Landscape contractors and councils have to cut grass on road banks, dam faces and ditch sides where a person on foot can slip and a ride-on machine can roll over. They need a remote controlled tracked mower. The operator stands at a safe distance and steers, sets the cutting height and stops the machine from a handset.

The mower works outdoors in wet grass, dust and stones, and is hosed down afterwards. There is no mains supply on site. It travels on a small trailer, lashed down with the 50 mm straps that crews already carry, and it connects to the 24 V chargers in their depots. Tracks, blades and everything else that wears must be changeable with ordinary hand tools.

The maker is a sheet metal and welding works that sells through dealers. It will not commission plastic moulds or die-casting dies for this product, and its welders work by hand in jigs.

| Target or limit | Value |
|---|---|
| Volume | 1,000 a year |
| Cutting width | 530 mm |
| Cutting height, set from the handset | 40 to 100 mm or wider |
| Slope, on any heading | 45° |
| Travel speed, also straight up that slope | at least 40 m/min |
| Length × width × height | at most 950 × 1,000 × 700 mm |
| Mass, ready to work | at most 200 kg |
| Blades at rest after a stop command or lost radio link | within 3 s |
| On-board supply and charging | 24 V |
| Lashing points | four, for 50 mm straps |
| Work away from mains | 6 hours a day, with stops of at most 10 minutes |

## Design

## What 45° asks for

I take the mass as 170 kg. On 45° the weight splits into 170 × 9.81 × 0.707 = 1,179 N down the slope and as much into it. Each track must therefore pull 590 N just to climb. Grip needs a friction coefficient of 1, so the tread bars must bite into the turf.

Across the slope, a mass centre 270 mm high shifts load downhill. The lower track then carries about 1,000 N into the ground and 1,000 N sideways. That side load sizes the chassis.

## Cutter between the tracks

A deck ahead of the tracks would cut grass before they flatten it. But a 560 mm deck within 950 mm leaves 390 mm for the tracks. End wheels and tread take 220 mm of that, so only 170 mm would stand on the ground, far too little for 45°.

The deck therefore hangs between the tracks, whose end wheels stand 638 mm apart. At 600 mm the rear ones would be only 267 mm behind the mass centre, and nose uphill with the deck raised the machine would roll over at 44.7°. So they stand 37.5 mm farther back, and each track has 33 links. The price of this layout is a strip of 184 mm on each side that the machine passes over but does not cut.

A driven wheel at ground level would put its motor where the deck is. I raise the sprocket to 312 mm, which makes the track a triangle. The gear case then clears the raised deck by 16 mm.

## Fuel for the day, current for the tracks

Coarse grass at this width takes about 4 kW. Six hours on batteries alone would need over 24 kWh, or some 160 kg of lithium cells. A 4.5 kW petrol engine with a vertical shaft turns the cutter directly instead, and drives a 28 V generator by a V-belt.

Climbing takes 1,179 N × 0.78 m/s = 0.92 kW at the tracks. The generator gives 27.6 V × 55 A = 1.5 kW. Two 12 V, 20 Ah batteries in series cover the peaks. On a full climb the generator takes power from the cutter, so the operator must slow down in heavy grass.

## Track drive

Eleven teeth at 60 mm pitch give a radius of 105 mm, so climbing needs 590 N × 0.105 m = 62 N m per side. A 600 W motor gives 1.9 N m at 3,000 rpm. Through 42:1 at 90% that is 72 N m at 71 rpm, or 47 m/min. The spare 10 N m covers about 95 N of rolling drag per track.

At the 140 N m peak, the track pulls 1.33 kN on the 25 mm shaft, 36 mm from its shoulder. Together with the torque, that puts about 95 MPa into the shaft at its keyway, before the track's own tension.

The sprocket is ductile iron, cast with its teeth; the wheels are cast iron. Sand casting suits thousands a year, and needs 2° of draft and 2 mm of stock on turned faces. Each wheel runs on two sealed 6204 bearings. The front wheel slides 12 mm forward to tension the track and 40 mm back to release it.

## A chassis with no floor

The deck has to pass up between the walls, so no floor can tie them together. The walls are 4 mm S355. Stays of 12 mm plate inside them carry the side load up to a nose tube and the rear bulkhead. I estimate 1.4 mm of give and 130 to 140 MPa across the slope, still to be tested.

The 2 mm frame round the rear door resists twist. It is S355, with a 32 mm sill and corners of R50 and R60. Most sheet parts are laser cut and bent, with reliefs where flanges meet. Sixteen gussets per machine justify a blanking tool.

## Lifting the deck level

A deck hinged at its rear edge, 450 mm behind the cutter, would tilt 11° over 90 mm of travel, and the cut would differ by about 100 mm front to back. Instead, two cross shafts turn against each other, joined by tie rods. The cut stays level, or up to 3 mm lower at the front.

Deck and engine weigh about 47 kg. On 104 mm arms and 72 mm effective push levers, each of two actuators needs about 330 N before friction, against 1,000 N rated. Their screws lock themselves.

The hard case is a deck whose rear runs aground while the actuators still pull it down. Each tie rod then takes (2 × 1,200 N × 72 mm + 24 N m) / (2 × 30 mm) = 3.3 kN. A 10 mm rod, 617 mm between eyes, buckles at 2.7 kN. I use 12 mm bar turned down only at its ends, so it buckles at about 5.4 kN. The front shaft is solid S355 for the same reason.

## Blades and their stop

At 3,300 rpm the engine gives 13 N m. Two swinging blades of 4 mm wear steel fold back at a stone. Each pulls about 0.17 kg × 0.2 m × (346 rad/s)² = 4 kN, so its bush stands in a reamed hole and does not rely on bolt friction.

A tube above the 3 mm deck and a rib below stiffen it beside the engine. I expect the engine to rock at 80 Hz, clear of the 55 Hz at which it runs.

A spring brakes the flywheel whenever its solenoid loses current. With 8 N m of brake and 2 N m of drag on about 0.05 kg m², the cutter stops in 1.7 s.

## Hood, box and leads

The hood is 1.2 mm DC01, drawn over a punch and then pierced. It tips forward 90° on two hinges with a gas strut. Batteries, drivers, contactor and control board sit in a rear box behind a louvred door with two hand knobs.

A hose jet would pass plain louvres, so behind each set a folded pan opens only at its foot. Foam tape runs round the whole door, along the sill too, and a small plate stands behind each slot in which the door hangs. Water that still gets in leaves by two holes in the floor.

Leads pass through sealing grommets and run along the walls in eyes. Those to the deck hang in loops long enough for 90 mm of travel. The stop button cuts the contactor, lets the track brakes close and stops the engine, whatever the controller does.

Tracks, engine, generator, gearmotors, actuators, bearings, latches and lamps are bought. The handset is not designed here; it must be bought to match the 2.4 GHz receiver.

## Assembly and service

The chassis is welded in a jig and coated. Wheels, gearmotors and sprockets follow, then the lift as one linkage, and the electrics. The deck is built up with engine and cutter, raised from below and held by four pins with clips. Half turns of the rod ends level it. Tracks, hood, batteries and door come last.

For service, the belt guard comes off with the cutter in place, and a track comes off once its front wheel is drawn back.

## Check against the brief

- **Cutting width:** met, 530 mm.
- **Cutting height:** met, 30 to 120 mm.
- **Slope:** to be tested; by calculation it tips on no heading, but the grip that holds it is not shown. Across the slope it would tip at about 59°, and tail uphill at about 51°. Nose uphill, fuelled and with the deck at its top, the mass centre is 267 + 37.5 − 5 = 300 mm ahead of the rear wheels, as their move draws it back by about 5 mm. At 270 mm of height that gives 48°; with the deck down, just over 50°. The controller ramps the drives, and a gyro stops them before it tips. Neither helps at rest, and 3° is little on rough ground, so tipping is to be tested on a bank, as are grip and engine lubrication at 45°. If the bars slip on wet turf, the tracks need spikes; the engine's maker must confirm oil and fuel feed at that angle.
- **Speed:** 47 m/min by calculation; uphill on soft ground to be tested.
- **Size:** met, 876 mm from the hood's hinges to the tail of the tracks, 898 mm over the tracks, just under 620 mm high.
- **Mass:** met, 170 kg.
- **Blade stop:** 1.7 s by calculation once the solenoid loses current, to be tested. The controller must notice a lost radio link within the other 1.3 s.
- **24 V supply and charging:** 24 V met, by two 12 V batteries in series. The buyer must still say whether the depots' chargers fit the 10 A socket.
- **Lashing:** met in number and fit, four brackets with openings of 54 × 18 mm; the pull that they hold is to be tested.
- **Wear parts by hand tools:** met for tracks, blades, V-belt and sprockets. Wheel bearings and lift bushes are pressed in, so they are changed together with the part that holds them; for the rear cranks' bushes that is the whole rear shaft, as the cranks are welded to it.
- **Hosing down:** to be tested, with jets at the louvres, under the door and through the hood's mesh at the vented generator. The pans behind the louvres leave the air only about 94 × 11 mm on each side, so the cooling of the drivers must be checked too.
- **Six-hour day:** to be tested. The tank holds about 2 litres, so I expect a refill roughly every 50 minutes at full power. Each must fit into 10 minutes, cooling included.
- **Volume:** the processes suit 1,000 a year, and need no plastic moulds or die-casting dies; labour is not costed.

The thinnest margins of strength are the lift's front shaft and tie levers when the deck is aground, and the wheels' bearing spacers under their bolts. The shaft then bends to (3,280 N × 91 mm − 1,200 N × 43.5 mm) / 785 mm³ = 314 MPa, against 345 MPa for S355 at 20 mm. Before release the levers' twist and the axle bolts' torque must be worked out; if the levers yield, they need thicker plate. The door frame has more in hand, at an estimated 150 MPa with the machine on two diagonal wheels.

design.py (build123d, millimetres) builds the pieces and their assembly, and ends with product, the parts list, where each made piece names the folder of its shop programs. Its other words: bodies: what moves as one, the first standing still; joins: how the copies of a body hold; joints: a tree, each at 0 in the pose drawn; stops: copies that meet at the end of a range; loops: pins that close a linkage; couples: gears, screws, belts and cables; followers: pushed along until they touch; rolls: how it runs on the floor; cables: drawn only; order: each copy with the way it comes from, and how far; show: about six seconds of the product at work; along: threaded on before the wire is fixed; yearly: how many are made in a year; spec: the ratings, loads, sizes and flows of such a product; drives: what moves each axis; tools: tool points with their payload. Part 1 of 4:

FILE: design.py
"""Remote controlled tracked hybrid mower, 530 mm cut. The nose points to -x, the left side to -y."""

import functools
import math

from build123d import *


SIDES = (-1, 1)  # left, right

# ---------------------------------------------------------------- chassis
NOSE, TAIL, HALF = -420, 419, 304
WALL_T, PANEL_T, THIN_T, ROOF_T = 4, 3, 2, 1.5  # sheet thicknesses
INSIDE = HALF - WALL_T
SILL_Z, KEEL_Z, FRONT_TOP = 250, 130, 399
NOSE_R, NOSE_RETURN, NOSE_FLANGE = 11, -388, 20
SEAL_W, SEAL_T, SEAL_GAP, SEAL_AT = 8, 3, 2, (277.5, 279, 493)  # foam tape between frame and door, squeezed by a third
FRAME_X = TAIL - SEAL_GAP - THIN_T
OPENING_HALF, OPENING_LOW, OPENING_TOP, OPENING_LOW_R, OPENING_TOP_R = 262, 282, 488, 60, 50  # behind the door; the frame round it takes the twist of the chassis
BULKHEAD_X = 293
BOX_X, FLOOR_Z = BULKHEAD_X + THIN_T, SILL_Z + THIN_T
ROOF_X, ROOF_Z, ROOF_FALL, ROOF_HALF, SHOULDER = 287, 559, 9.5, 222, 22
RIM = [(-404, 403), (-340, 403), (-308, 370), (36, 370), (96, 455), (283, 513)]  # where the hood shuts
RIM_R, TRIM_T = 15, 4
PEEP_AT, PEEP_D = (268, 340), 30
RECESS_AT, RECESS_W, RECESS_H, RECESS_DEEP = (363, 411), 66, 166, 22
TIE_DOWNS, TIE_W, TIE_H, TIE_DEEP = ((-354, 346), (380, 300)), 62, 42, 22  # clear of the tracks, so that a strap can be threaded
CROSS_AT, NOSE_TUBE_AT, CROSS_W, CROSS_R = (236, 445), (-394, 381), 20, 4
# Stays inside the walls lead the tracks' side loads into nose tube and bulkhead: across 45 degrees a track gives way 1.4 mm, at 130 MPa
STAY_T = 12
FRONT_STAY = [(-284, 134, 3), (-244, 134, 3), (-268, 356, 10), (-314, 356, 10), (-347, 391, 6), (-404, 391), (-404, 330, 3), (-340, 330, 20), (-308, 300, 20), (-308, 170, 10)]
REAR_STAY = [(246, 134, 3), (274, 134, 3), (BULKHEAD_X, 166, 10), (BULKHEAD_X, 320), (280, 320, 3), (246, 230, 20)]
CABLE_EYES, CABLE_EYE_D, CABLE_EYE_OUT = ((196, 459), (10, 316), (-218, 316)), 16, 16

# ---------------------------------------------------------------- running gear
TRACK_Y, TRACK_W, TRACK_PITCH, LINKS = 389, 120, 60, 33
BELT_T, BAND_T, TREAD_H, GUIDE_H, CORD = 9, 17, 29, 36, 7
FIRST_GUIDE, SEAM_W, SEAM_H = -280, 1.6, 1
WHEEL_X, WHEEL_R = 300, 81  # with the sprocket they span the 33 x 60 = 1,980 of the cords
SET_BACK = 37.5  # the rear wheels stand so much farther from the middle; without it the mower would tip at 44.7 degrees, nose uphill
WHEEL_Z = TREAD_H + WHEEL_R
ROLLER_X, ROLLER_R = 26, 69
ROLLER_Z = TREAD_H + ROLLER_R
AXLES = ((-WHEEL_X, WHEEL_Z), (ROLLER_X, ROLLER_Z), (WHEEL_X + SET_BACK, WHEEL_Z))
RIM_W, RIM_T, SPOKE_W, SPOKE_T, HUB_D, HUB_L, HUB_BORE = 20, 11, 16, 10, 60, 46, 41
BEARING_BORE, BEARING_D, BEARING_W = 20, 47, 14  # 6204-2RS
SEAT_D = BEARING_D - 0.015  # N7: the outer ring turns with the wheel
DRAFT, STOCK = 2, 2  # of the castings
DRIVE_X, DRIVE_Z = 144, 312
TEETH, TOOTH_H, TOOTH_ROOT, TOOTH_TIP = 11, 14, 28, 19
ROOT_R = round(TEETH * TRACK_PITCH / math.tau - CORD)
TIP_R = ROOT_R + TOOTH_H
SPROCKET_W, SPROCKET_RIM, SPROCKET_BOSS, SPROCKET_SPOKE = 18, 76, 40, 18
SPROCKET_HUB, SPROCKET_IN, SPROCKET_SEAT, SPROCKET_OUT, SPROCKET_CUP, SPROCKET_LAND, SPROCKET_SPOT = 50, -36, -5, 11, 48, 16, 40
SHAFT_D, KEY_W, KEY_H, KEY_TO = 25, 8, 7, 15.8  # DIN 6885 key 8 x 7 on all 25 mm shafts
BEAM_W, BEAM_TOP, BEAM_LOW, BEAM_END, BEAM_L, BEAM_SLOT = 74, 146, 76, 330, 280, 28
BEAM_GAP = BEAM_W - 2 * WALL_T
AXLE_L, AXLE_THREAD, AXLE_SLOT = BEAM_GAP - 2, 21, 60
FLATS_AF, FLATS_L = 16, 4  # the axle's inner end lies in a slot of the cheek, and can't turn
AXLE_WASHER, CHEEK_WASHER = (13, 30, 3), (13, 30, 6)  # the thick one bridges the slot of the cheek
CHEEK_TABS, CHEEK_TAB_L = (-140, 110), 20  # they set the gap between cheek and beam, and are plug welded flush
INNER_SPAN, AXLE_PLAY = HUB_L + 0.1, 0.7  # the inner rings stand a little apart, so that the bolts put no thrust on the balls
SPACER_D, SPACER_WALL, SPACER_BORE = 26.9, 3.2, 21  # 3/4 inch pipe, bored out
SPACER_L, BETWEEN_L = (BEAM_GAP - AXLE_PLAY - INNER_SPAN) / 2, INNER_SPAN - 2 * BEARING_W
GUSSET_XS, GUSSET_W, GUSSET_H = (-274, -204, -80, 45, 169, 286), 50, 76
PUSH_X, PUSH_T, PUSH_TAB, PUSH_TOP, FORK_T, FORK_H, FORK_W = -212, 12, 24, 168, 6, 44, 62
EAR_W, EAR_H, PUSH_PLAY = 42, 5, 0.7
BLOCK_X, BLOCK_L, BLOCK_W, TENSION_L = -151, 20, 25, 110
TAKE_UP, SLACKEN = 12, 40  # the idler goes forward to tension the track and take up 23 mm of stretch, and back to take the track off
TENSION_Z = BEAM_TOP + BLOCK_W / 2
MOTOR_RISE, FLANGE_T, FLANGE_TOP_R, DRIVE_BOSS = 75, 12, 52, 60
DRIVE_SCREWS = ((-50, 12), (50, 12), (-42, -34), (42, -34), (-37, 50), (37, 50))

# ---------------------------------------------------------------- deck and cutter
DECK_L, DECK_HALF, DECK_Z, DECK_LOW, DECK_R, DECK_LIP = 411, 280, 232, 112, 45, 202
DECK_UNDER = DECK_Z - PANEL_T
CURTAIN_W, CURTAIN_TOP, CURTAIN_LOW, CURTAIN_T, FLAPS, SLIT = 548, 228, 104, 4, 11, 4
STRIP_H, STRIP_Z, STRIP_YS = 26, 215, (-258, -129, 0, 129, 258)
ENGINE_X, BELT_SPAN, BELT_TURN, GENERATOR_H = -40, 260, 210, 134  # the generator stands ahead and to the left, against the weight of the batteries
ENGINE_BOLTS = [(101.5 * math.cos(math.radians(a)), 101.5 * math.sin(math.radians(a))) for a in (60, 180, 300)]  # 203 mm bolt circle
GENERATOR_BOLTS, GENERATOR_FOOT = [(x, y) for x in (-22, 22) for y in (-68, 68)], 16
BELT_SLACKEN, BELT_TAKE_UP = 12, 8  # the generator slides in slots
THICK_WASHER = (10.5, 25, 4)  # DIN 7349
EXHAUST_AT, EXHAUST_D, TAIL_PIPE, TAIL_PIPE_Z = (-184, 142), 28, (44, 10), 8
RIB_X, RIB_H, DECK_TUBE_X, DECK_TUBE_W = 33, 54, -172, 30  # close behind and before the engine's bolts: it rocks at 80 Hz, and runs at 55
GUARD_FROM, GUARD_TO, GUARD_HALF, GUARD_Z, GUARD_FOOT, GUARD_FEET = -40, 320, 68, 175, 26, (40, 200)  # along the belt from the crankshaft
GUARD_SCREWS = [*[(135, s * (GUARD_HALF + 15)) for s in SIDES], *[(GUARD_TO + 15, s * 30) for s in SIDES]]
PULLEY_D, PULLEY_L, PULLEY_RIM, PULLEY_Z, GROOVE_AT = 84, 24, 17, 198, 9
END_WASHER_D, END_WASHER_T = 36, 5
GROOVE_W, GROOVE_DEEP, GROOVE_ANGLE, VBELT_H = 9.7, 11, 34, 8  # SPZ section, ISO 4183
CUT_D, CUT_Z, BLADE_W, BLADE_T, BLADE_DROP, BLADE_PIVOT, BLADE_EDGE = 530, 120, 44, 4, 14, 150, 56
BLADE_L = round(math.sqrt((CUT_D / 2) ** 2 - (BLADE_W / 2) ** 2)) - BLADE_PIVOT
BLADE_BEVEL, BLADE_LAND, BLADE_BEND = 25, 0.6, 14
BUSH_D, BUSH_L, BUSH_FLANGE_D, BUSH_FLANGE_T = 22, BLADE_T + 0.5, 30, 3
SPIGOT_D, SPIGOT_L, SPIGOT_PLAY = 16, 7, 0.07  # the bush stands in a reamed hole of the carrier, which takes the blade's pull of 4.2 kN
CARRIER_T, CARRIER_Z = 8, CUT_Z + BLADE_DROP + BUSH_L
CUTTER_HUB_Z = CARRIER_Z + CARRIER_T
CUTTER_HUB_L, CUTTER_NECK, CUTTER_FLANGE_D, CUTTER_FLANGE_T, CUTTER_SCREW_R = PULLEY_Z - CUTTER_HUB_Z, 44, 74, 12, 29
CRANK_END, CUTTER_KEY_Z = CARRIER_Z + 2, 156  # the crankshaft's end centres the carrier

# ---------------------------------------------------------------- lift: two cross shafts turn against each other
FRONT_PIVOT, REAR_PIVOT = (-351, 280), (259, 286)
LIFT_D, LIFT_WALL, LINK_T, PIN_D, EYE_R, BOSS_R, LINK_BUSH_D, LIFT_BUSH_D = 20, 3, 8, 10, 12, 19, 14, 25
BUSH_GRIP, BUSH_OVER = 0.04, 0.03  # ISO 2795 bushes, s7 in reamed H7 seats; pressed in, their bores close to H7
ARM_L, ARM_RISE, LIFT, HANGER_L, HANGER_LEAN = 110, 35, 90, 65, 8
PUSH_L, PUSH_LEAN, LEVER_L, FRONT_LEAN, REAR_LEAN = 80, 24, 36, 28, 21  # at every height the cut is level, or up to 3 mm lower at the front
CRANK_Y, LEVER_Y, COLLAR_L, COLLAR_D, LUG_T = 273, 222, 10, 18, 4
LINK_COLLAR_L = 12  # holds the tie rods clear of the deck's rear pins
BALL_W, ROD_END_D, ROD_END_L, ROD_END_THREAD = 9, 28, 43, 20  # rod end ISO 12240-4, series E
TIE_D, TIE_PITCH, TIE_THREAD, TIE_IN = 10, 1.25, 30, 15  # the deck is levelled by half turns of the rod ends
TIE_BAR_D = 12  # the rods push when the deck runs aground
HANGER_Y, TIE_Y = (y - LINK_T / 2 - LINK_COLLAR_L - BALL_W / 2 for y in (CRANK_Y, LEVER_Y))
BLOCK_T, BLOCK_BOLT, PILLOW_BOLT = 15, 25.5, 17
PILLOW_Y = LEVER_Y + LINK_T / 2 + 1 + BLOCK_T / 2
FRONT_SHAFT_L, REAR_SHAFT_L = 2 * INSIDE - 4, 2 * PILLOW_Y + BLOCK_T + 2
JOURNAL_D, JOURNAL_L, JOURNAL_LEAD = LIFT_D - 0.1, BLOCK_T + 2, 0.4  # the shafts' ends run in ISO 2795 bushes of 20
ACTUATOR_AT, ACTUATOR_EYE, ACTUATOR_MOTOR, POST_D = (-105, 344), 20, -38, 25
ACTUATOR_Y = CRANK_Y - LINK_T / 2 - COLLAR_L - ACTUATOR_EYE / 2
CLIP_D, CLIP_W, PIN_TIP = 7, 0.95, 2.5  # groove for DIN 6799 7
CLEVIS_GRIP, CLEVIS_HEAD = 2 * LUG_T + LINK_T + 2, (15, 3)


def polar(length, degrees, start=(0, 0)):
    return start[0] + length * math.cos(math.radians(degrees)), start[1] + length * math.sin(math.radians(degrees))


ARM_UP = math.degrees(math.asin(ARM_RISE / ARM_L))
SWING = ARM_UP + math.degrees(math.asin((LIFT - ARM_RISE) / ARM_L))
HANGER_TOP, REAR_PIN = polar(ARM_L, ARM_UP, FRONT_PIVOT), polar(ARM_L, 180 - ARM_UP, REAR_PIVOT)
FRONT_PIN = polar(HANGER_L, 270 - HANGER_LEAN, HANGER_TOP)
PUSH_PIN = polar(PUSH_L, 90 + PUSH_LEAN, FRONT_PIVOT)
TIE_FRONT, TIE_REAR = polar(LEVER_L, 90 + FRONT_LEAN, FRONT_PIVOT), polar(LEVER_L, 270 - REAR_LEAN, REAR_PIVOT)
TIE_L, ACTUATOR_L = math.dist(TIE_FRONT, TIE_REAR), math.dist(ACTUATOR_AT, PUSH_PIN)
STROKE = ACTUATOR_L - math.dist(ACTUATOR_AT, polar(PUSH_L, 90 + PUSH_LEAN - SWING, FRONT_PIVOT))
TIE_ROD_L = round(TIE_L - 2 * (ROD_END_L - TIE_IN))

# ---------------------------------------------------------------- hood
HOOD_HALF, HOOD_T, HOOD_END, LIP_TOP, NOSE_RISE, HOOD_R = 306, 1.2, RIM[-1][0], 425, 39, 12
CREASE_Z, CREASE_KNEE, CREASE_RISE, CREASE_R = 531, 34, 13, 860
CROWN_X, CROWN_Z, CROWN_R = 140, 568, 1680  # the top between the ridges is part of a sphere
# x, the half width at the ridge's inner foot, its height, and the half width at its outer foot
HOOD_ROWS = [(-440, 128, 474, 178), (-320, 140, 511, 190), (-200, 151, 538, 201), (-80, 163, 560, 214), (40, 173, 571, 225), (160, 181, 572, 232), (280, 187, 569, 236), (400, 191, 568, 238)]
BROW_AT, BROW_RISE, BROW_HALF, BROW_R, BROW_LEG, BROW_W, BROW_DEEP, BROW_DRAFT, BROW_BLEND = (-330, 508), 7, 167, 42, 70, 24, 36, 28, 6
MESH_FROM, MESH_ROWS, MESH_PITCH, MESH_AF, MESH_HALF = -262, 36, 17.5, 12.5, 116
HOOD_HANDLE_X = 246
WINDOW = [(-342, 273, 3), (-275, 209, 6), (-155, 217, 0), (-36, 234, 0), (86, 259, 3), (42, 290, 6), (-60, 283, 0)]  # in plan
GRILLE_T, GRILLE_LAP, GRILLE_PITCH, GRILLE_AF = 0.8, 6, 17, 14
HINGE_AT, HINGE_Y, HINGE_L, HINGE_SCREW, HINGE_ZS, LEAF_T, LEAF_NUT = (-424.5, 401), 214, 50, 15, (384, 413), 1.5, 5
HOOD_OPEN = 90
STRUT_AT, STRUT_PIN, STRUT_Y, STRUT_EYE, STRUT_GRIP, STRUT_TUBE = (30, 347), (-280, 425), 286, 5.5, 8, 266
STRUT_PAD = (110, 36, PANEL_T)
LATCH_X, LATCH_Y, LATCH_PIVOT, LATCH_TRUNNION, LATCH_BAR = 312, 258, (-10, 19), (12, 16), (-41, 15)
LATCH_SCREWS, KEEPER_W, KEEPER_T = [(x, y) for x in (-9, 9) for y in (-17, 17)], 14, 1.5

# ---------------------------------------------------------------- door and electrics
DOOR_T, DOOR_HALF, DOOR_LOW = 1.5, 283, 264
HOOK_Y, HOOK_W, HOOK_SLOT_W, HOOK_SLOT_H, HOOK_SLOT_R = 254, 30, 36, 11, 3  # the door hangs in the frame's corners, and leaves the sill whole
KNOB_Y, KNOB_Z = 269, 484
VENT_Y, VENT_Z, VENT_W, VENT_H, VENT_R, VENT_T = 185, 356, 128, 120, 8, 1
BAFFLE_HALF, BAFFLE_TOP, BAFFLE_LOW, BAFFLE_DEEP = 48, 54, -61, 12  # about the middle of a vent, between its nuts
SILL_BAFFLE_X, SILL_BAFFLE_H = 402, 32
LOUVRES, LOUVRE_PITCH, LOUVRE_L, LOUVRE_W, LOUVRE_H = 5, 21, 88, 12, 6
VENT_SCREWS = [(x, y) for x in (-55, 55) for y in (-51, 51)]
RATING_AT, RATING_W, RATING_H = (172, 453), 105, 57
RATING_SCREWS = [(x, y) for x in (-46, 46) for y in (-22, 22)]
HANDLE_Z, HANDLE_CUT, HANDLE_FACE = 438, (90, 44), (106, 60)
LAMP_Y, LAMP_Z, LAMP_D, LAMP_DEEP = 170, 331, 60, 34
PANEL_U, BEACON_Y, STOP_Y, AERIAL_Y, BEACON_SCREW_R = 80, -68, 32, 110, 43
BREAKER_Z, BREAKER_SCREW, SOCKET_Z, SOCKET_SCREW = 436, 43, 355, 20
BREAKER_BODY, SOCKET_DEEP, STOP_DEEP, AERIAL_DEEP = (36, 65, 48), 26, 44, 14  # behind their panels
BATTERY = (77, 181, 167)  # 12 V 20 Ah block
FOAM, FOAM_GAP = (12, 140, 6), 4  # strips on bulkhead, tray and strap, squeezed by a third, take up the sizes of the batteries
BATTERY_X, BATTERY_Z, TRAY_H = BOX_X + FOAM_GAP + BATTERY[0] / 2, FLOOR_Z + THIN_T, 17
TERMINAL_X, TERMINAL_Y, TERMINAL_D, TERMINAL_H, TERMINAL_THREAD = BATTERY[0] / 2 - 14, BATTERY[1] / 2 - 24, 14, 6, 12
BOOT_D, BOOT_BORE, BOOT_H, POST_FUSE, POST_FLOOR = 22, TERMINAL_D - 0.5, 18, (30, 44, 26), 3
STRAP_X, STRAP_W, STRAP_FOOT, STRAP_HOOK = BATTERY_X - 14, 30, 26, 18
STRAP_BOLT = BATTERY[1] + 23
KNEE_YS, DRAIN_AT, DRAIN_D = (220, 262), (400, 284), 8
# what hangs on the bulkhead: middle (y, z) and the two screws about it
DRIVER, DRIVER_Y, DRIVER_Z, DRIVER_SCREW = (76, 118, 30), 248, 390, (0, 68)
CONTACTOR, FUSE_BOX, RECEIVER, UNIT_EAR = (58, 52, 60), (88, 70, 40), (52, 30, 16), 8
CONTACTOR_AT, FUSE_BOX_AT, RECEIVER_AT, EAR_R = (150, 480), (38, 489), (150, 530), 7
BOARD_Y, BOARD_Z, BOARD_W, BOARD_H, BOARD_T, STANDOFF_L = -112, 497, 170, 84, 1.6, 10
BOARD_SCREWS = [(x, y) for x in (-80, 0, 80) for y in (-37, 37)]
PLUG_ROW, PLUGS = -27, {"left": -62, "engine": -34, "right": -4, "box": 28, "stop": 48, "supply": 66}  # in sight through the door, no two alike
CORE_D, POWER_D, MAIN_D, CORE_PITCH = 6, 7.5, 9, 8  # cores of 6, 10 and 16 mm2; the control leads are as thick as the first
GROMMET_D, MOTOR_GROMMET, POWER_GROMMET, LOOM_GROMMET = 28, (222, 488), (222, 526), (260, 508)
GROMMETS = [(s * y, z) for y, z in (MOTOR_GROMMET, POWER_GROMMET, LOOM_GROMMET) for s in SIDES]
MOTOR_BORES = [(u * CORE_PITCH / 2, v * CORE_PITCH / 2) for u in SIDES for v in SIDES]
POWER_BORES, LOOM_BORES = [(s * 5, 0) for s in SIDES], [(0, 5), (-4.5, -3), (4.5, -3)]
CLINCH_HOLE = {4: 5.4, 6: 8.7}


# ================================================================ sketch helpers
def rounded(points, radii, inset=0.0):
    """Lines through the points, with arcs of these radii at the corners between, moved to the left by inset."""
    points = [Vector(*p) for p in points]
    ways = [(b - a).normalized() for a, b in zip(points, points[1:])]
    lefts = [Vector(-w.Y, w.X) for w in ways]
    edges, at = [], points[0] + lefts[0] * inset
    for k, r in enumerate(radii):
        turn = math.atan2(ways[k].cross(ways[k + 1]).Z, ways[k].dot(ways[k + 1]))
        r = math.copysign(r, turn)
        centre = points[k + 1] - ways[k] * r * math.tan(turn / 2) + lefts[k] * r
        a, m, b = (centre - n * (r - inset) for n in (lefts[k], (lefts[k] + lefts[k + 1]).normalized(), lefts[k + 1]))
        edges += [Edge.make_line(at, a), Edge.make_three_point_arc(a, m, b)]
        at = b
    return [*edges, Edge.make_line(at, points[-1] + lefts[-1] * inset)]


def facing_up(edges):
    face = Face(Wire(edges))
    return face if face.normal_at().Z > 0 else -face


def closed(edges, *through):
    """The face inside an open run of edges, closed by straight lines through further points."""
    return facing_up([*edges, *Wire.make_polygon([edges[-1] @ 1, *through, edges[0] @ 0], close=False).edges()])


def outline(*corners):
    """A face from its corners: (x, y), or (x, y, radius)."""
    edges, starts, ends = [], [], []
    for k, c in enumerate(corners):
        if len(c) > 2 and c[2]:
            arc = rounded([corners[k - 1][:2], c[:2], corners[(k + 1) % len(corners)][:2]], [c[2]])[1]
            edges.append(arc), starts.append(arc @ 0), ends.append(arc @ 1)
        else:
            starts.append(Vector(*c[:2])), ends.append(Vector(*c[:2]))
    return facing_up(edges + [Edge.make_line(a, b) for a, b in zip(ends, starts[1:] + starts[:1]) if (a - b).length > 1e-6])


def both_ways(*half):
    """Corners for outline(), from those on the +x side."""
    return [*half, *[(-c[0], *c[1:]) for c in half[::-1]]]


def band(points, radii, low, high):
    """The face between two parallels of a rounded run."""
    a, b = rounded(points, radii, low), rounded(points, radii, high)
    return facing_up([*a, *b, Edge.make_line(a[0] @ 0, b[0] @ 0), Edge.make_line(a[-1] @ 1, b[-1] @ 1)])


def bent(points, t, r=None):
    """Section of a bent sheet: it lies to the left of the points, and r is its inside radius."""
    turns = [(b[0] - a[0]) * (c[1] - b[1]) - (b[1] - a[1]) * (c[0] - b[0]) for a, b, c in zip(points, points[1:], points[2:])]
    return band(points, [(r or t) + t * (turn > 0) for turn in turns], 0, t)


def tangents(circles):
    """For a belt run anticlockwise round circles (x, y, r): the angle of its outward normal as it leaves each."""
    return [math.degrees(math.atan2(b[1] - a[1], b[0] - a[0]) - math.acos((a[2] - b[2]) / math.dist(a[:2], b[:2]))) for a, b in zip(circles, [*circles[1:], circles[0]])]


def wrapped(*circles, grow=0.0):
    """The face inside a belt that runs anticlockwise round circles (x, y, r)."""
    angles, edges = tangents(circles), []
    for k, (c, after) in enumerate(zip(circles, [*circles[1:], circles[0]])):
        wrap = (angles[k] - angles[k - 1]) % 360
        edges.append(Edge.make_three_point_arc(*(polar(c[2] + grow, angles[k] - wrap * f, c) for f in (1, 0.5, 0))))
        edges.append(Edge.make_line(polar(c[2] + grow, angles[k], c), polar(after[2] + grow, angles[k], after)))
    return facing_up(edges)


def holes(d, *places):
    """In a sketch: round holes."""
    with Locations(*places):
        Circle(d / 2, mode=Mode.SUBTRACT)


def turned(*profile, mode=Mode.ADD):
    """In a part: a profile (r, z) revolved about z."""
    revolve(Plane.XZ * outline(*profile), Axis.Z, mode=mode)


def drum(d, z0, z1, at=(0, 0), mode=Mode.ADD):
    """In a part: a cylinder along z."""
    add(Solid.make_cylinder(d / 2, abs(z1 - z0), Plane((*at, min(z0, z1)))), mode=mode)


def slab(xs, ys, zs, r=0.0, mode=Mode.ADD):
    """In a part: a block between these limits, its upright edges rounded."""
    (x0, x1), (y0, y1) = sorted(xs), sorted(ys)
    extrude(Plane.XY.offset(min(zs)) * outline((x0, y0, r), (x1, y0, r), (x1, y1, r), (x0, y1, r)), abs(zs[1] - zs[0]), mode=mode)


def rod(d, a, b, mode=Mode.ADD):
    """In a part: a cylinder from a to b."""
    add(Solid.make_cylinder(d / 2, math.dist(a, b), Plane(a, z_dir=Vector(b) - Vector(a))), mode=mode)


def hexagon(af, turn=0):
    return outline(*[polar(af / math.sqrt(3), turn + 60 * k) for k in range(6)])


def keyway(z0, z1):
    """In a part: the keyway of a 25 mm bore, toward +x."""
    slab((0, KEY_TO), (-KEY_W / 2, KEY_W / 2), (z0, z1), mode=Mode.SUBTRACT)


# ================================================================ chassis
ROOF = Plane((ROOF_X, 0, ROOF_Z), x_dir=(math.cos(math.radians(ROOF_FALL)), 0, -math.sin(math.radians(ROOF_FALL))), z_dir=(math.sin(math.radians(ROOF_FALL)), 0, math.cos(math.radians(ROOF_FALL))))


def roof_height(x, y, under=0.0):
    """Height of the roof's outside, or of a face that lies so much under it."""
    fall, lean = math.radians(ROOF_FALL), math.radians(SHOULDER)
    drop = max(under, (abs(y) - ROOF_HALF) * math.tan(lean) + under / math.cos(lean))
    return ROOF_Z - (x - ROOF_X) * math.tan(fall) - drop / math.cos(fall)


def shoulder_plane(side, down=0.0, along=0.0):
    """On the roof's shoulder, so far down from its bend and along it."""
    return Plane(ROOF.location * Pos(along, side * ROOF_HALF) * Rot(-side * SHOULDER, 0, 0) * Pos(0, side * down))


def latch_place(side):
    down = (LATCH_Y - ROOF_HALF) / math.cos(math.radians(SHOULDER))
    return shoulder_plane(side, down, LATCH_X - ROOF_X + 2).location


def side_wall(recess):
    rim = rounded([(NOSE_RETURN, RIM[0][1]), *RIM[1:]], [RIM_R] * 4, -TRIM_T)
    step = (rim[-1] @ 1).X + 2
    with BuildPart() as wall:
        with BuildSketch(Plane.XZ):
            add(closed(rim, (step, (rim[-1] @ 1).Y), (step, roof_height(step, HALF, ROOF_T)), (FRAME_X, roof_height(FRAME_X, HALF, ROOF_T)), (FRAME_X, SILL_Z),
                       (346, SILL_Z), (BEAM_L + SET_BACK - 4, KEEL_Z), (-BEAM_L - 4, KEEL_Z), (-366, SILL_Z), (NOSE_RETURN, SILL_Z)))
            holes(DRIVE_BOSS + 0.5, (DRIVE_X, DRIVE_Z))
            holes(9, *[(DRIVE_X + x, DRIVE_Z + z) for x, z in DRIVE_SCREWS], *[(FRONT_PIVOT[0] + s * BLOCK_BOLT, FRONT_PIVOT[1]) for s in SIDES])
            holes(6, FRONT_PIVOT)  # M6 for the grease nipple
            holes(PEEP_D, PEEP_AT)
            if recess:
                with Locations(RECESS_AT):
                    RectangleRounded(RECESS_W, RECESS_H, 3, mode=Mode.SUBTRACT)
        extrude(amount=WALL_T / 2, both=True)
    return wall.part


def make_side_wall_left():
    return side_wall(recess=False)


def make_side_wall_right():
    return side_wall(recess=True)


def make_front_wall():
    flange = HALF - NOSE_R - PANEL_T - 8
    with BuildPart() as wall:
        extrude(Plane.XY.offset(SILL_Z) * bent([(NOSE_RETURN, HALF), (NOSE, HALF), (NOSE, -HALF), (NOSE_RETURN, -HALF)], PANEL_T, NOSE_R), FRONT_TOP - SILL_Z)
        slab((NOSE, NOSE + PANEL_T), (-flange - 4, flange + 4), (SILL_Z, SILL_Z + 9), mode=Mode.SUBTRACT)  # bend reliefs
        extrude(Plane.XZ * bent([(NOSE, SILL_Z + 12), (NOSE, SILL_Z), (NOSE + NOSE_FLANGE, SILL_Z)], PANEL_T), flange, both=True)
        with BuildSketch(Plane.YZ.offset(NOSE)):
            with Locations(*[(s * LAMP_Y, LAMP_Z) for s in SIDES]):
                Circle(LAMP_D / 2 + 0.3)
            with Locations(*[(s * HINGE_Y + d * HINGE_SCREW, HINGE_ZS[0]) for s in SIDES for d in SIDES]):
                Circle(5.5 / 2)
        extrude(amount=PANEL_T, mode=Mode.SUBTRACT)
    return wall.part


def make_roof():
    length = (FRAME_X - ROOF_X) / math.cos(math.radians(ROOF_FALL))
    stub, down = 3, (HALF - ROOF_HALF) / math.cos(math.radians(SHOULDER)) + 0.8
    skew = (down - stub) * math.sin(math.radians(SHOULDER)) * math.tan(math.radians(ROOF_FALL))
    edge = polar(stub, -SHOULDER, (ROOF_HALF, 0))
    with BuildPart() as roof:
        extrude(ROOF.location * (Plane.YZ * bent([edge, (ROOF_HALF, 0), (-ROOF_HALF, 0), (-edge[0], edge[1])], ROOF_T)), length)
        for s in SIDES:
            with BuildSketch(shoulder_plane(s)):
                add(outline((0, s * stub), (length, s * stub), (length + skew, s * down), (skew, s * down)))
            extrude(amount=-ROOF_T)
            with BuildSketch(Plane(latch_place(s))):
                with Locations(*LATCH_SCREWS):
                    Circle(CLINCH_HOLE[4] / 2)
            extrude(amount=-ROOF_T, mode=Mode.SUBTRACT)
        with BuildSketch(ROOF):
            with Locations((PANEL_U, STOP_Y)):
                Circle(22.3 / 2)  # 22 mm control unit, IEC 60947-5-1
            with Locations((PANEL_U, AERIAL_Y), (PANEL_U, BEACON_Y)):
                Circle(12.5 / 2)
            with Locations((PANEL_U, BEACON_Y)), PolarLocations(BEACON_SCREW_R, 3, 60):
                Circle(CLINCH_HOLE[4] / 2)
        extrude(amount=-ROOF_T, mode=Mode.SUBTRACT)
    return roof.part


def make_rear_frame():
    with BuildPart() as frame:
        with BuildSketch(Plane.YZ):
            add(outline(*both_ways((HALF, SILL_Z, 2), (HALF, roof_height(FRAME_X, HALF), 2), (ROOF_HALF, roof_height(FRAME_X, 0), 4))))
            add(outline(*both_ways((OPENING_HALF, OPENING_LOW, OPENING_LOW_R), (OPENING_HALF, OPENING_TOP, OPENING_TOP_R))), mode=Mode.SUBTRACT)
            with Locations(*[(s * HOOK_Y, DOOR_LOW + HOOK_SLOT_H / 2) for s in SIDES]):
                RectangleRounded(HOOK_SLOT_W, HOOK_SLOT_H, HOOK_SLOT_R, mode=Mode.SUBTRACT)
            holes(CLINCH_HOLE[6], *[(s * KNOB_Y, KNOB_Z) for s in SIDES])
        extrude(amount=THIN_T)
    return frame.part


def about(middle, offset):
    return [(middle[0] + s * offset[0], middle[1] + s * offset[1]) for s in SIDES]


def unit_screw(size):
    """From the middle of a cased unit to the screw in its ear."""
    return size[0] / 2 + EAR_R, 0


DRIVER_SCREWS = [p for s in SIDES for p in about((s * DRIVER_Y, DRIVER_Z), DRIVER_SCREW)]
UNIT_SCREWS = [p for at, size in ((CONTACTOR_AT, CONTACTOR), (FUSE_BOX_AT, FUSE_BOX), (RECEIVER_AT, RECEIVER)) for p in about(at, unit_screw(size))]
PILLOW_BOLTS = [p for s in SIDES for p in about((s * PILLOW_Y, REAR_PIVOT[1]), (0, PILLOW_BOLT))]
STANDOFFS = [(BOARD_Y + y, BOARD_Z + z) for y, z in BOARD_SCREWS]


def make_bulkhead():
    """Front and floor of the electrical box."""
    top, low = roof_height(BOX_X, 0, ROOF_T), roof_height(BOX_X, INSIDE, ROOF_T)
    corner = ROOF_HALF - ROOF_T * math.tan(math.radians(SHOULDER / 2))
    with BuildPart() as bulkhead:
        extrude(Plane.XZ * bent([(BULKHEAD_X, SILL_Z + 20), (BULKHEAD_X, SILL_Z), (FRAME_X, SILL_Z)], THIN_T), INSIDE, both=True)
        extrude(Plane.YZ.offset(BULKHEAD_X) * outline(*both_ways((INSIDE, SILL_Z + 20), (INSIDE, low), (corner, top, 6))), THIN_T)
        with BuildSketch(Plane.YZ.offset(BULKHEAD_X)):
            for d, places in ((CLINCH_HOLE[4], DRIVER_SCREWS), (4.5, UNIT_SCREWS), (6.6, PILLOW_BOLTS), (3.5, STANDOFFS), (GROMMET_D, GROMMETS)):
                with Locations(*places):
                    Circle(d / 2)
        extrude(amount=THIN_T, mode=Mode.SUBTRACT)
        for s in SIDES:
            drum(CLINCH_HOLE[6], SILL_Z, FLOOR_Z, (STRAP_X, s * STRAP_BOLT), Mode.SUBTRACT)
            drum(DRAIN_D, SILL_Z, FLOOR_Z, (DRAIN_AT[0], s * DRAIN_AT[1]), Mode.SUBTRACT)
    return bulkhead.part


def make_recess():
    """The pan that sinks breaker and charging socket into the right wall; its back lies on z = 0. Its corners close, and are welded tight with their reliefs."""
    w, h, gap = RECESS_W / 2 + THIN_T, RECESS_H / 2 + THIN_T, 2 * THIN_T + 1
    with BuildPart() as pan:
        extrude(Plane.XZ * bent([(-w, RECESS_DEEP), (-w, 0), (w, 0), (w, RECESS_DEEP)], THIN_T), h - gap, both=True)
        extrude(Plane.YZ * bent([(-h, RECESS_DEEP), (-h, 0), (h, 0), (h, RECESS_DEEP)], THIN_T), w - gap, both=True)
        for s in SIDES:
            slab((s * w, s * (w - THIN_T)), (-h, h), (gap, RECESS_DEEP))
            slab((THIN_T + 0.5 - w, w - THIN_T - 0.5), (s * h, s * (h - THIN_T)), (gap, RECESS_DEEP))
        with BuildSketch():
            with Locations((0, BREAKER_Z - RECESS_AT[1])):
                RectangleRounded(37, 66, 1)
            with Locations((0, SOCKET_Z - RECESS_AT[1])):
                Circle(12.2)
            with Locations(*about((0, BREAKER_Z - RECESS_AT[1]), (0, BREAKER_SCREW)), *about((0, SOCKET_Z - RECESS_AT[1]), (SOCKET_SCREW, 0))):
                Circle(CLINCH_HOLE[4] / 2)
        extrude(amount=THIN_T, mode=Mode.SUBTRACT)
    return pan.part


def make_tie_down():
    w = TIE_W / 2
    with BuildPart() as bracket:
        extrude(Plane.XZ * bent([(w, 0), (w, TIE_DEEP), (-w, TIE_DEEP), (-w, 0)], WALL_T), TIE_H / 2, both=True)
        drum(10, 0, TIE_DEEP, mode=Mode.SUBTRACT)
    return bracket.part


def square_tube(w, half):
    with BuildPart() as tube:
        with BuildSketch(Plane.XZ):
            RectangleRounded(w, w, CROSS_R)
            RectangleRounded(w - 2 * THIN_T, w - 2 * THIN_T, CROSS_R - THIN_T, mode=Mode.SUBTRACT)
        extrude(amount=half, both=True)
    return tube.part


def closed_tube(half):
    with BuildPart() as tube:
        add(square_tube(CROSS_W, half))
        drum(4, -CROSS_W, 0, mode=Mode.SUBTRACT)  # vents the hollow while it is welded
    return tube.part


def make_cross_tube():
    """Ties the walls together over the drives."""
    return closed_tube(INSIDE)


def make_nose_tube():
    """Ties the heads of the front stays together."""
    return closed_tube(INSIDE - STAY_T)


def stay(corners):
    with BuildPart() as plate:
        extrude(Plane.XZ * outline(*corners), STAY_T / 2, both=True)
    return plate.part


def make_front_stay():
    return stay(FRONT_STAY)


def make_rear_stay():
    return stay(REAR_STAY)


def make_cable_eye():
    """Stands on the inside of a wall, and carries the leads in a grommet."""
    r = CABLE_EYE_D / 2 + 4
    with BuildPart() as eye:
        with BuildSketch():
            add(outline(*both_ways((r, 0), (r, CABLE_EYE_OUT + r, 6))))
            holes(CABLE_EYE_D, (0, CABLE_EYE_OUT))
        extrude(amount=PANEL_T)
    return eye.part


def beam_face(top):
    """The side of a track beam, with round ends."""
    r = (BEAM_TOP - 2 * WALL_T - 2 - BEAM_LOW) / 2
    with BuildSketch() as face:
        with Locations((SET_BACK / 2, BEAM_LOW + r)):
            SlotOverall(2 * BEAM_END + SET_BACK, 2 * r)
        add(outline((-BEAM_L, BEAM_LOW + r), (BEAM_L + SET_BACK, BEAM_LOW + r), (BEAM_L + SET_BACK, top), (-BEAM_L, top)))
    return face.sketch


def beam(side):
    """Shelf and outer face in one bend; y = 0 is the track's middle."""
    out, bend = BEAM_W / 2, BEAM_TOP - 2 * WALL_T
    with BuildPart() as part:
        extrude(Plane.YZ.offset(-BEAM_L) * bent([(out, bend - 1), (out, BEAM_TOP), (HALF - TRACK_Y, BEAM_TOP)], WALL_T), 2 * BEAM_L + SET_BACK)
        with BuildSketch(Plane.XZ.offset(-out)):
            add(beam_face(bend))
            holes(13, *AXLES[1:])
            with Locations(((AXLE_SLOT - TAKE_UP) / 2 - WHEEL_X, WHEEL_Z)):
                SlotCenterToCenter(AXLE_SLOT + TAKE_UP, 13, mode=Mode.SUBTRACT)
        extrude(amount=WALL_T)
        with BuildSketch(Plane.XY.offset(BEAM_TOP)):
            with Locations(*[(x, WALL_T / 2 - out) for x in CHEEK_TABS]):
                Rectangle(CHEEK_TAB_L + 0.4, WALL_T + 0.3)
        extrude(amount=-WALL_T, mode=Mode.SUBTRACT)
        for xs in ((-BEAM_END, BLOCK_X - 6), (ROLLER_X - 62, ROLLER_X + 62), (AXLES[2][0] - WHEEL_R - 2, BEAM_END + SET_BACK)):
            slab(xs, (-BEAM_SLOT / 2, BEAM_SLOT / 2), (BEAM_TOP - WALL_T, BEAM_TOP), 4, Mode.SUBTRACT)
        if side < 0:
            mirror(about=Plane.XZ, mode=Mode.REPLACE)
    return part.part


def make_beam_left():
    return beam(-1)


def make_beam_right():
    return beam(1)


def make_beam_cheek():
    """Its open slots take the flats of the axles: the idler's from the front, the roller's from below, the rear wheel's from behind."""
    under, seat, w = BEAM_TOP - WALL_T, BEARING_BORE / 2 + 0.2, FLATS_AF + 0.5
    with BuildPart() as cheek:
        with BuildSketch(Plane.XZ):
            add(beam_face(under))
            with Locations(*[(x, under) for x in CHEEK_TABS]):
                Rectangle(CHEEK_TAB_L, 2 * WALL_T - 1)
            for (x, z), way, back in zip(AXLES, (180, 270, 0), (SLACKEN + 2, 0, 0)):
                add(Pos(x, z) * Rot(0, 0, way) * outline((-seat - back, -w / 2, 3), (60, -w / 2), (60, w / 2), (-seat - back, w / 2, 3)), mode=Mode.SUBTRACT)
        extrude(amount=WALL_T / 2, both=True)
    return cheek.part


def make_gusset():
    with BuildPart() as gusset:
        extrude(outline((6, 0, 2), (GUSSET_W + 2, 0, 2), (GUSSET_W + 2, 5, 2), (6, GUSSET_H, 2), (0, GUSSET_H, 2), (0, 6, 2)), WALL_T)
    return gusset.part


def make_tension_block():
    with BuildPart() as block:
        Box(BLOCK_W, BLOCK_W, BLOCK_L, align=(Align.CENTER, Align.CENTER, Align.MIN))
        drum(12, 0, BLOCK_L, mode=Mode.SUBTRACT)
    return block.part


def make_edge_trim():
    with BuildPart() as trim:
        extrude(Plane.XZ * band(RIM, [RIM_R] * 4, -TRIM_T - 7, 0), WALL_T / 2 + 2, both=True)
        extrude(Plane.XZ * band(RIM, [RIM_R] * 4, -TRIM_T - 8, -TRIM_T), WALL_T / 2, both=True, mode=Mode.SUBTRACT)
    return trim.part


# ================================================================ running gear
TRACK_WHEELS = ((-WHEEL_X, WHEEL_Z, WHEEL_R), (WHEEL_X + SET_BACK, WHEEL_Z, WHEEL_R), (DRIVE_X, DRIVE_Z, ROOT_R))


def link_places():
    """For each link of the track: the point on its inner face, the angle of its outward normal, and the wheel that it lies on."""
    angles, runs = tangents(TRACK_WHEELS), []
    for k, (a, b) in enumerate(zip(TRACK_WHEELS, TRACK_WHEELS[1:] + TRACK_WHEELS[:1])):
        start, wrap = polar(a[2], angles[k], a), (angles[(k + 1) % 3] - angles[k]) % 360
        runs.append((math.dist(start, polar(b[2], angles[k], b)), start, angles[k], None))
        runs.append((math.radians(wrap) * (b[2] + CORD), b, angles[k], b))
    loop, places = sum(run[0] for run in runs), []
    for n in range(LINKS):
        s = (FIRST_GUIDE + WHEEL_X + n * TRACK_PITCH) % loop
        for length, start, angle, wheel in runs:
            if s <= length:
                angle += math.degrees(s / (wheel[2] + CORD)) if wheel else 0
                places.append((polar(wheel[2], angle, wheel) if wheel else polar(s, angle + 90, start), angle, wheel))
                break
            s -= length
    return places


ON_SPROCKET = [angle for _, angle, wheel in link_places() if wheel == TRACK_WHEELS[2]]
SPROCKET_TURN = sum(ON_SPROCKET) / len(ON_SPROCKET) + 180 / TEETH * (len(ON_SPROCKET) % 2)  # a tooth stands between two links


def make_track():
    """Endless rubber track 120 x 60 x 33 on steel cords; its sprocket pockets lie between the links."""
    def lug(foot, top, z0, z1):
        return Solid.make_loft([Wire.make_polygon([(*p, z) for p in corners]) for corners, z in ((foot, z0), (top, z1))], ruled=True)

    def pad(u0, u1, v0, v1):
        return [(u0, v0), (u1, v0), (u1, v1), (u0, v1)]

    def bar(half, reach):
        line = [(4, 14), (4, 22), (-15, 41), (-12, reach)]
        return [(u + half, v) for u, v in line] + [(u - half, v) for u, v in line[::-1]]

    side = [lug(pad(-15, 15, 11.5, 33), pad(-6, 6, 15, 27), 3, -GUIDE_H), lug(bar(10, 59), bar(3, 54), BELT_T - 3, TREAD_H), lug(pad(2, 30, 24, 41), pad(9, 24, 28, 37), BELT_T - 3, TREAD_H - 2)]
    link = [*side, *(s.mirror(Plane.XZ) for s in side)]
    pocket = lug(pad(-18, 18, -11, 11), pad(-14, 14, -10.5, 10.5), -4, TOOTH_H + 1.5)
    places = link_places()
    frame = lambda at, angle: Pos(at[0], 0, at[1]) * Rot(0, 90 - angle, 0) * Rot(0, 0, 180)
    with BuildPart() as track:
        extrude(Plane.XZ * (wrapped(*TRACK_WHEELS, grow=BELT_T) - wrapped(*TRACK_WHEELS)), TRACK_W / 2, both=True)
        extrude(Plane.XZ * (wrapped(*TRACK_WHEELS, grow=BAND_T) - wrapped(*TRACK_WHEELS, grow=BELT_T - 1)), 12, both=True)
        extrude(Plane.XZ * (wrapped(*TRACK_WHEELS, grow=BAND_T + SEAM_H) - wrapped(*TRACK_WHEELS, grow=BAND_T - 1)), SEAM_W / 2, both=True)  # the mould's seam
        add([frame(at, angle) * s for at, angle, _ in places for s in link])
        inner = wrapped(*TRACK_WHEELS).outer_wire()
        between = [(inner.closest_points(Vertex((a[0] + b[0]) / 2, (a[1] + b[1]) / 2, 0))[0], u + (v - u) % 360 / 2 if abs(u - v) > 1e-6 else u) for (a, u, _), (b, v, _) in zip(places, places[1:] + places[:1])]
        add([frame((at.X, at.Y), angle) * pocket for at, angle in between], mode=Mode.SUBTRACT)
    return track.part


def drafted(face, half, mode=Mode.ADD):
    """In a part: a face drawn out to both sides of the parting; walls lean back from it, openings widen."""
    extrude(face, half, both=True, taper=DRAFT if mode == Mode.ADD else -DRAFT, mode=mode)


def spoke_windows(inner, outer, spoke, r, half):
    """In a part: four windows between hub and rim."""
    with BuildSketch(mode=Mode.PRIVATE) as window:
        Circle(outer)
        Circle(inner, mode=Mode.SUBTRACT)
        with Locations((spoke / 2, spoke / 2)):
            Rectangle(outer, outer, align=Align.MIN, mode=Mode.INTERSECT)
        fillet(window.vertices(), r)
    for turn in range(0, 360, 90):
        drafted(Rot(0, 0, turn) * window.face(), half, Mode.SUBTRACT)


def wheel_casting(r):
    """A spoked wheel, with stock on the tread and on the hub's faces."""
    lean, rim, hub = math.tan(math.radians(DRAFT)), r - RIM_T, HUB_D / 2
    half = [(r + STOCK, RIM_W / 2, 2), (rim, RIM_W / 2, 2), (rim - 1, SPOKE_T / 2, 2.5), (hub + 0.7, SPOKE_T / 2, 3), (hub, HUB_L / 2 + STOCK), (0, HUB_L / 2 + STOCK)]
    with BuildPart() as casting:
        turned((r + STOCK + RIM_W / 2 * lean, 0), *half, *[(c[0], -c[1], *c[2:]) for c in half[::-1]])
        spoke_windows(hub + 4.5, rim - 4, SPOKE_W, 6, SPOKE_T / 2 + 1)
    return casting.part


def wheel(r):
    seat, end, land = SEAT_D / 2, HUB_L / 2, HUB_L / 2 - BEARING_W
    half = [(HUB_BORE / 2, land), (seat, land), (seat, end - 0.8), (seat + 0.8, end), (0, end)]
    with BuildPart() as part:
        add(wheel_casting(r))
        drum(2 * r, -end, end, mode=Mode.INTERSECT)
        turned(*half, *[(a, -z) for a, z in half[::-1]], mode=Mode.SUBTRACT)  # two seats for 6204 bearings
    return part.part


def make_end_wheel():
    return wheel(WHEEL_R)


def make_roller():
    return wheel(ROLLER_R)


def sprocket_casting():
    """Stock lies round the hub, on its inner face and in the cup."""
    w, web, hub, cup = SPROCKET_W / 2, SPOKE_T / 2 + 1, SPROCKET_HUB / 2 + STOCK, SPROCKET_CUP / 2
    lean = w * math.tan(math.radians(DRAFT))
    with BuildPart() as casting:
        turned((ROOT_R, 0), (ROOT_R - lean, w, 1.5), (SPROCKET_RIM + 8, w, 3), (SPROCKET_RIM + 1, web, 3), (SPROCKET_BOSS - 5, web, 2), (SPROCKET_BOSS - 7, SPROCKET_OUT, 2), (cup + 1, SPROCKET_OUT, 1),
               (cup, 0, 3), (0, 0), (0, SPROCKET_IN - STOCK), (hub, SPROCKET_IN - STOCK), (hub + 1, -web - 8, 6), (SPROCKET_BOSS - 5, -web, 3),
               (SPROCKET_RIM + 1, -web, 3), (SPROCKET_RIM + 8, -w, 3), (ROOT_R - lean, -w, 1.5))
        tooth = outline((ROOT_R - 6, -TOOTH_ROOT / 2 - 1.5), (TIP_R, -TOOTH_TIP / 2, 3), (TIP_R, TOOTH_TIP / 2, 3), (ROOT_R - 6, TOOTH_ROOT / 2 + 1.5))
        for k in range(TEETH):
            drafted(Rot(0, 0, 360 * k / TEETH) * tooth, w - 1)
        spoke_windows(SPROCKET_BOSS, SPROCKET_RIM, SPROCKET_SPOKE, 7, web + 1)
    return casting.part


def make_sprocket():
    bore, hub, spot, end = SHAFT_D / 2, SPROCKET_HUB / 2, SPROCKET_SPOT / 2, SPROCKET_IN
    with BuildPart() as sprocket:
        add(sprocket_casting())
        turned((0, end - 5), (hub + 5, end - 5), (hub + 5, end + SPROCKET_LAND), (hub, end + SPROCKET_LAND), (hub, end), (bore + 0.8, end), (bore, end + 0.8), (bore, SPROCKET_SEAT),
               (spot, SPROCKET_SEAT), (spot, SPROCKET_OUT), (0, SPROCKET_OUT), mode=Mode.SUBTRACT)
        keyway(SPROCKET_IN, SPROCKET_OUT)
    return sprocket.part

def make_axle():
    """Fixed axle of ground bar, tapped M12 at both ends, with two flats on its inner end."""
    seat, land = BEARING_BORE / 2, AXLE_L / 2 - AXLE_THREAD
    outer, inner = ([(seat, end - 0.6), (seat - 0.6, end), (6, end), (6, land), (5.1, land)] for end in (AXLE_L / 2, AXLE_L / 2 + FLATS_L))
    with BuildPart() as axle:
        turned(*outer, *[(r, -z) for r, z in inner[::-1]])
        for s in SIDES:
            slab((-seat, seat), (s * FLATS_AF / 2, s * BEARING_BORE), (-AXLE_L, -AXLE_L / 2), mode=Mode.SUBTRACT)
    return axle.part


def pipe(length):
    r, bore = SPACER_D / 2, SPACER_BORE / 2
    with BuildPart() as spacer:
        turned((bore, 0), (r, 0), (r, length), (bore + 0.5, length), (bore, length - 0.5))
    return spacer.part


def make_axle_spacer():
    return pipe(SPACER_L)


def make_bearing_spacer():
    return pipe(BETWEEN_L)


def make_fork_leg():
    with BuildPart() as leg:
        with BuildSketch(Plane.XZ):
            Circle(FORK_H / 2)
            Rectangle(PUSH_X + WHEEL_X, FORK_H, align=(Align.MIN, Align.CENTER))
            holes(SPACER_D + 0.6, (0, 0))
        extrude(amount=FORK_T / 2, both=True)
    return leg.part


def make_push_plate():
    """The screw bears on its tab. Its shoulders slide under the beam's shelf and its ears on top, so it stays up when the screw is drawn back."""
    shoulder, ear, tab = BEAM_TOP - WALL_T - PUSH_PLAY - WHEEL_Z, BEAM_TOP + PUSH_PLAY - WHEEL_Z, PUSH_TAB / 2
    half = [(FORK_W / 2, -FORK_H / 2), (FORK_W / 2, shoulder, 4), (tab, shoulder, 1), (tab, ear, 1), (EAR_W / 2, ear, 1), (EAR_W / 2, ear + EAR_H, 2), (tab, ear + 2 * EAR_H, 4), (tab, PUSH_TOP - WHEEL_Z, 3)]
    with BuildPart() as plate:
        extrude(Plane.YZ * outline(*both_ways(*half)), PUSH_T)
    return plate.part


def make_drive_flange():
    with BuildPart() as flange:
        with BuildSketch(Plane.XZ):
            add(wrapped((-40, -32, 16), (40, -32, 16), (49, 14, 14), (0, MOTOR_RISE, FLANGE_TOP_R), (-49, 14, 14)))
            holes(DRIVE_BOSS + 0.5, (0, 0))
            holes(9, *DRIVE_SCREWS)
        extrude(amount=FLANGE_T / 2, both=True)
    return flange.part


GEAR_BOSS = TRACK_Y + SPROCKET_IN - INSIDE  # from the gear case's face to the shaft's shoulder
GEAR_END, GEAR_STUD = TRACK_Y + SPROCKET_SEAT - INSIDE - 1, 23
GLAND_AT = (0, MOTOR_RISE + 54, -142)


def make_gearmotor():
    """Spur reducer, brushless motor and brake; the shaft points to +z, the motor lies toward +y."""
    motor = (0, MOTOR_RISE)
    with BuildPart() as case:
        extrude(wrapped((0, 0, 64), (0, MOTOR_RISE, 50)), -60)
        fillet(case.edges().group_by(Axis.Z)[0], 5)
        drum(DRIVE_BOSS, 0, GEAR_BOSS - 3)
        drum(90, -60, -165, motor)
        for z in range(-150, -70, 16):
            add(Pos(*motor, z) * Solid.make_torus(45, 2), mode=Mode.SUBTRACT)
        drum(78, -165, -198, motor)
        rod(26, (0, MOTOR_RISE, GLAND_AT[2]), GLAND_AT)  # keyed socket for phases, Hall sensors and brake
        drum(30.1, -40, GEAR_BOSS, mode=Mode.SUBTRACT)
        for at in DRIVE_SCREWS:
            drum(8, -18, 0, at, Mode.SUBTRACT)
    return case.part


def keyseat(z0, z1):
    """In a part: the seat of a key on a 25 mm shaft."""
    slab((SHAFT_D / 2 - 4, SHAFT_D), (-KEY_W / 2, KEY_W / 2), (z0, z1), mode=Mode.SUBTRACT)


DRIVE_KEY_L, CUTTER_KEY_L, GENERATOR_KEY_L = 25, 63, 18


def make_gearmotor_shaft():
    r = SHAFT_D / 2 - 0.01
    with BuildPart() as shaft:
        turned((0, -39.9), (15, -39.9), (15, GEAR_BOSS), (r, GEAR_BOSS), (r, GEAR_END - 0.6), (r - 0.6, GEAR_END), (6, GEAR_END), (6, GEAR_END + GEAR_STUD - 1), (5, GEAR_END + GEAR_STUD), (1.5, GEAR_END + GEAR_STUD), (0, GEAR_END + GEAR_STUD - 2.5))
        keyseat(GEAR_BOSS + 2, GEAR_BOSS + 2 + DRIVE_KEY_L)
    return shaft.part


def make_key(length):
    with BuildPart() as key:
        slab((SHAFT_D / 2 - 4, SHAFT_D / 2 - 4 + KEY_H), (-KEY_W / 2, KEY_W / 2), (0, length))
    return key.part


# ================================================================ deck and cutter
BELT = Pos(ENGINE_X, 0) * Rot(0, 0, BELT_TURN)  # x runs from the crankshaft to the generator


def make_deck():
    side, end = DECK_L - 2 * PANEL_T - 2, DECK_HALF - 2 * PANEL_T - 2  # the flanges stop short of the corner
    with BuildPart() as deck:
        extrude(Plane.YZ * bent([(DECK_HALF, DECK_LOW), (DECK_HALF, DECK_Z), (-DECK_HALF, DECK_Z), (-DECK_HALF, DECK_LOW)], PANEL_T), side, both=True)
        extrude(Plane.XZ * outline(*both_ways((side, DECK_LOW, DECK_R), (side, DECK_Z))), DECK_HALF, both=True, mode=Mode.INTERSECT)
        extrude(Plane.XZ * bent([(DECK_L, DECK_LIP), (DECK_L, DECK_Z), (-DECK_L, DECK_Z), (-DECK_L, DECK_LIP)], PANEL_T), end, both=True)
        with BuildSketch(Plane.XY.offset(DECK_UNDER)):
            with Locations((ENGINE_X, 0)):
                Circle(30.3)
                with Locations(*ENGINE_BOLTS):
                    Circle(11 / 2)
            with Locations(BELT * Pos(BELT_SPAN + (BELT_TAKE_UP - BELT_SLACKEN) / 2, 0)):  # slots, to tension the belt
                SlotCenterToCenter(BELT_TAKE_UP + BELT_SLACKEN, 40)
                with Locations(*GENERATOR_BOLTS):
                    RectangleRounded(BELT_TAKE_UP + BELT_SLACKEN + 9, 9, 0.5)
            with Locations(*[BELT * Pos(*at) for at in GUARD_SCREWS]):
                Circle(CLINCH_HOLE[6] / 2)
        extrude(amount=PANEL_T, mode=Mode.SUBTRACT)
        with BuildSketch(Plane.YZ):
            with Locations(*[(y, STRIP_Z) for y in STRIP_YS]):
                Circle(6.6 / 2)
        extrude(amount=DECK_L, both=True, mode=Mode.SUBTRACT)
    return deck.part


def make_deck_rib():
    """Stiffens the deck, and shields the belt guard's open end."""
    w = DECK_HALF - PANEL_T
    with BuildPart() as rib:
        extrude(Plane.YZ * outline(*both_ways((w - 6, 0), (w, -6), (w, -24), (w - 130, -RIB_H, 20))), WALL_T / 2, both=True)
    return rib.part


DECK_TUBE_HALF = DECK_HALF - 2 * PANEL_T - 2


def make_deck_tube():
    """Stiffens the deck from above, where the belt runs under it."""
    return square_tube(DECK_TUBE_W, DECK_TUBE_HALF)


def deck_lug(pin, foot):
    high = pin[1] - DECK_Z
    with BuildPart() as lug:
        with BuildSketch(Plane.XZ):
            add(wrapped((-foot, -high, 4), (foot, -high, 4), (0, 0, EYE_R + 1)))
            with Locations((0, -high)):
                Rectangle(4 * foot, 10, align=(Align.CENTER, Align.MAX), mode=Mode.SUBTRACT)
            holes(PIN_D + 0.3, (0, 0))
        extrude(amount=LUG_T / 2, both=True)
    return lug.part


def make_front_lug():
    return deck_lug(FRONT_PIN, 20)


def make_rear_lug():
    return deck_lug(REAR_PIN, 30)


def make_curtain():
    low, root = CURTAIN_LOW - STRIP_Z, DECK_LIP - STRIP_Z - 4
    with BuildPart() as curtain:
        with BuildSketch():
            add(outline(*both_ways((CURTAIN_W / 2, low, 1), (CURTAIN_W / 2, CURTAIN_TOP - STRIP_Z, 1))))
            with Locations((0, low)), GridLocations(CURTAIN_W / FLAPS, 0, FLAPS - 1, 1):
                SlotOverall(2 * (root - low), SLIT, rotation=90, mode=Mode.SUBTRACT)
            holes(7, *[(y, 0) for y in STRIP_YS])
        extrude(amount=CURTAIN_T)
    return curtain.part


def make_curtain_strip():
    with BuildPart() as strip:
        with BuildSketch():
            RectangleRounded(CURTAIN_W, STRIP_H, 2)
            holes(6.6, *[(y, 0) for y in STRIP_YS])
        extrude(amount=THIN_T)
    return strip.part


def make_belt_guard():
    """A trough under the belt. A slot opens its rear end, so it comes off with the cutter in place."""
    foot, end, slot = DECK_UNDER - THIN_T, GUARD_TO - 2 * THIN_T - 2, CUTTER_NECK / 2 + 3
    half = [(GUARD_HALF, GUARD_Z), (GUARD_HALF, foot), (GUARD_HALF + GUARD_FOOT, foot)]
    with BuildPart() as guard:
        extrude(Plane.YZ.offset(GUARD_FROM) * bent([*[(-y, z) for y, z in half[::-1]], *half], THIN_T), end - GUARD_FROM)
        for xs in ((GUARD_FROM, GUARD_FEET[0]), (GUARD_FEET[1], end)):  # room for the heads of the engine's and the generator's bolts
            slab(xs, (-2 * GUARD_HALF, 2 * GUARD_HALF), (DECK_UNDER - 7, DECK_UNDER), mode=Mode.SUBTRACT)
        extrude(Plane.XZ * bent([(end, GUARD_Z), (GUARD_TO, GUARD_Z), (GUARD_TO, foot), (GUARD_TO + GUARD_FOOT, foot)], THIN_T), GUARD_HALF - 2 * THIN_T - 2, both=True)
        extrude(Plane.XY.offset(GUARD_Z) * wrapped((2 * GUARD_FROM, 0, slot), (0, 0, slot)), THIN_T, mode=Mode.SUBTRACT)
        for at in GUARD_SCREWS:
            drum(6.6, foot, DECK_UNDER, at, Mode.SUBTRACT)
    return guard.part


def vee(deep):
    """The SPZ section (r, z) from the pulley's rim down to this depth."""
    top, low = GROOVE_W / 2, GROOVE_W / 2 - deep * math.tan(math.radians(GROOVE_ANGLE / 2))
    return [(PULLEY_D / 2, GROOVE_AT - top), (PULLEY_D / 2 - deep, GROOVE_AT - low), (PULLEY_D / 2 - deep, GROOVE_AT + low), (PULLEY_D / 2, GROOVE_AT + top)]


def make_pulley():
    r, bore, rim = PULLEY_D / 2, SHAFT_D / 2, PULLEY_RIM
    with BuildPart() as pulley:
        turned((bore, 0.6), (bore + 0.6, 0), (r - 0.6, 0), (r, 0.6), *vee(GROOVE_DEEP), (r, rim - 0.6), (r - 0.6, rim), (CUTTER_NECK / 2, rim), (CUTTER_NECK / 2, PULLEY_L), (bore, PULLEY_L))
        keyway(0, PULLEY_L)
    return pulley.part


def make_pulley_washer():
    with BuildPart() as washer:
        drum(END_WASHER_D, 0, END_WASHER_T)
        drum(10.5, 0, END_WASHER_T, mode=Mode.SUBTRACT)
    return washer.part
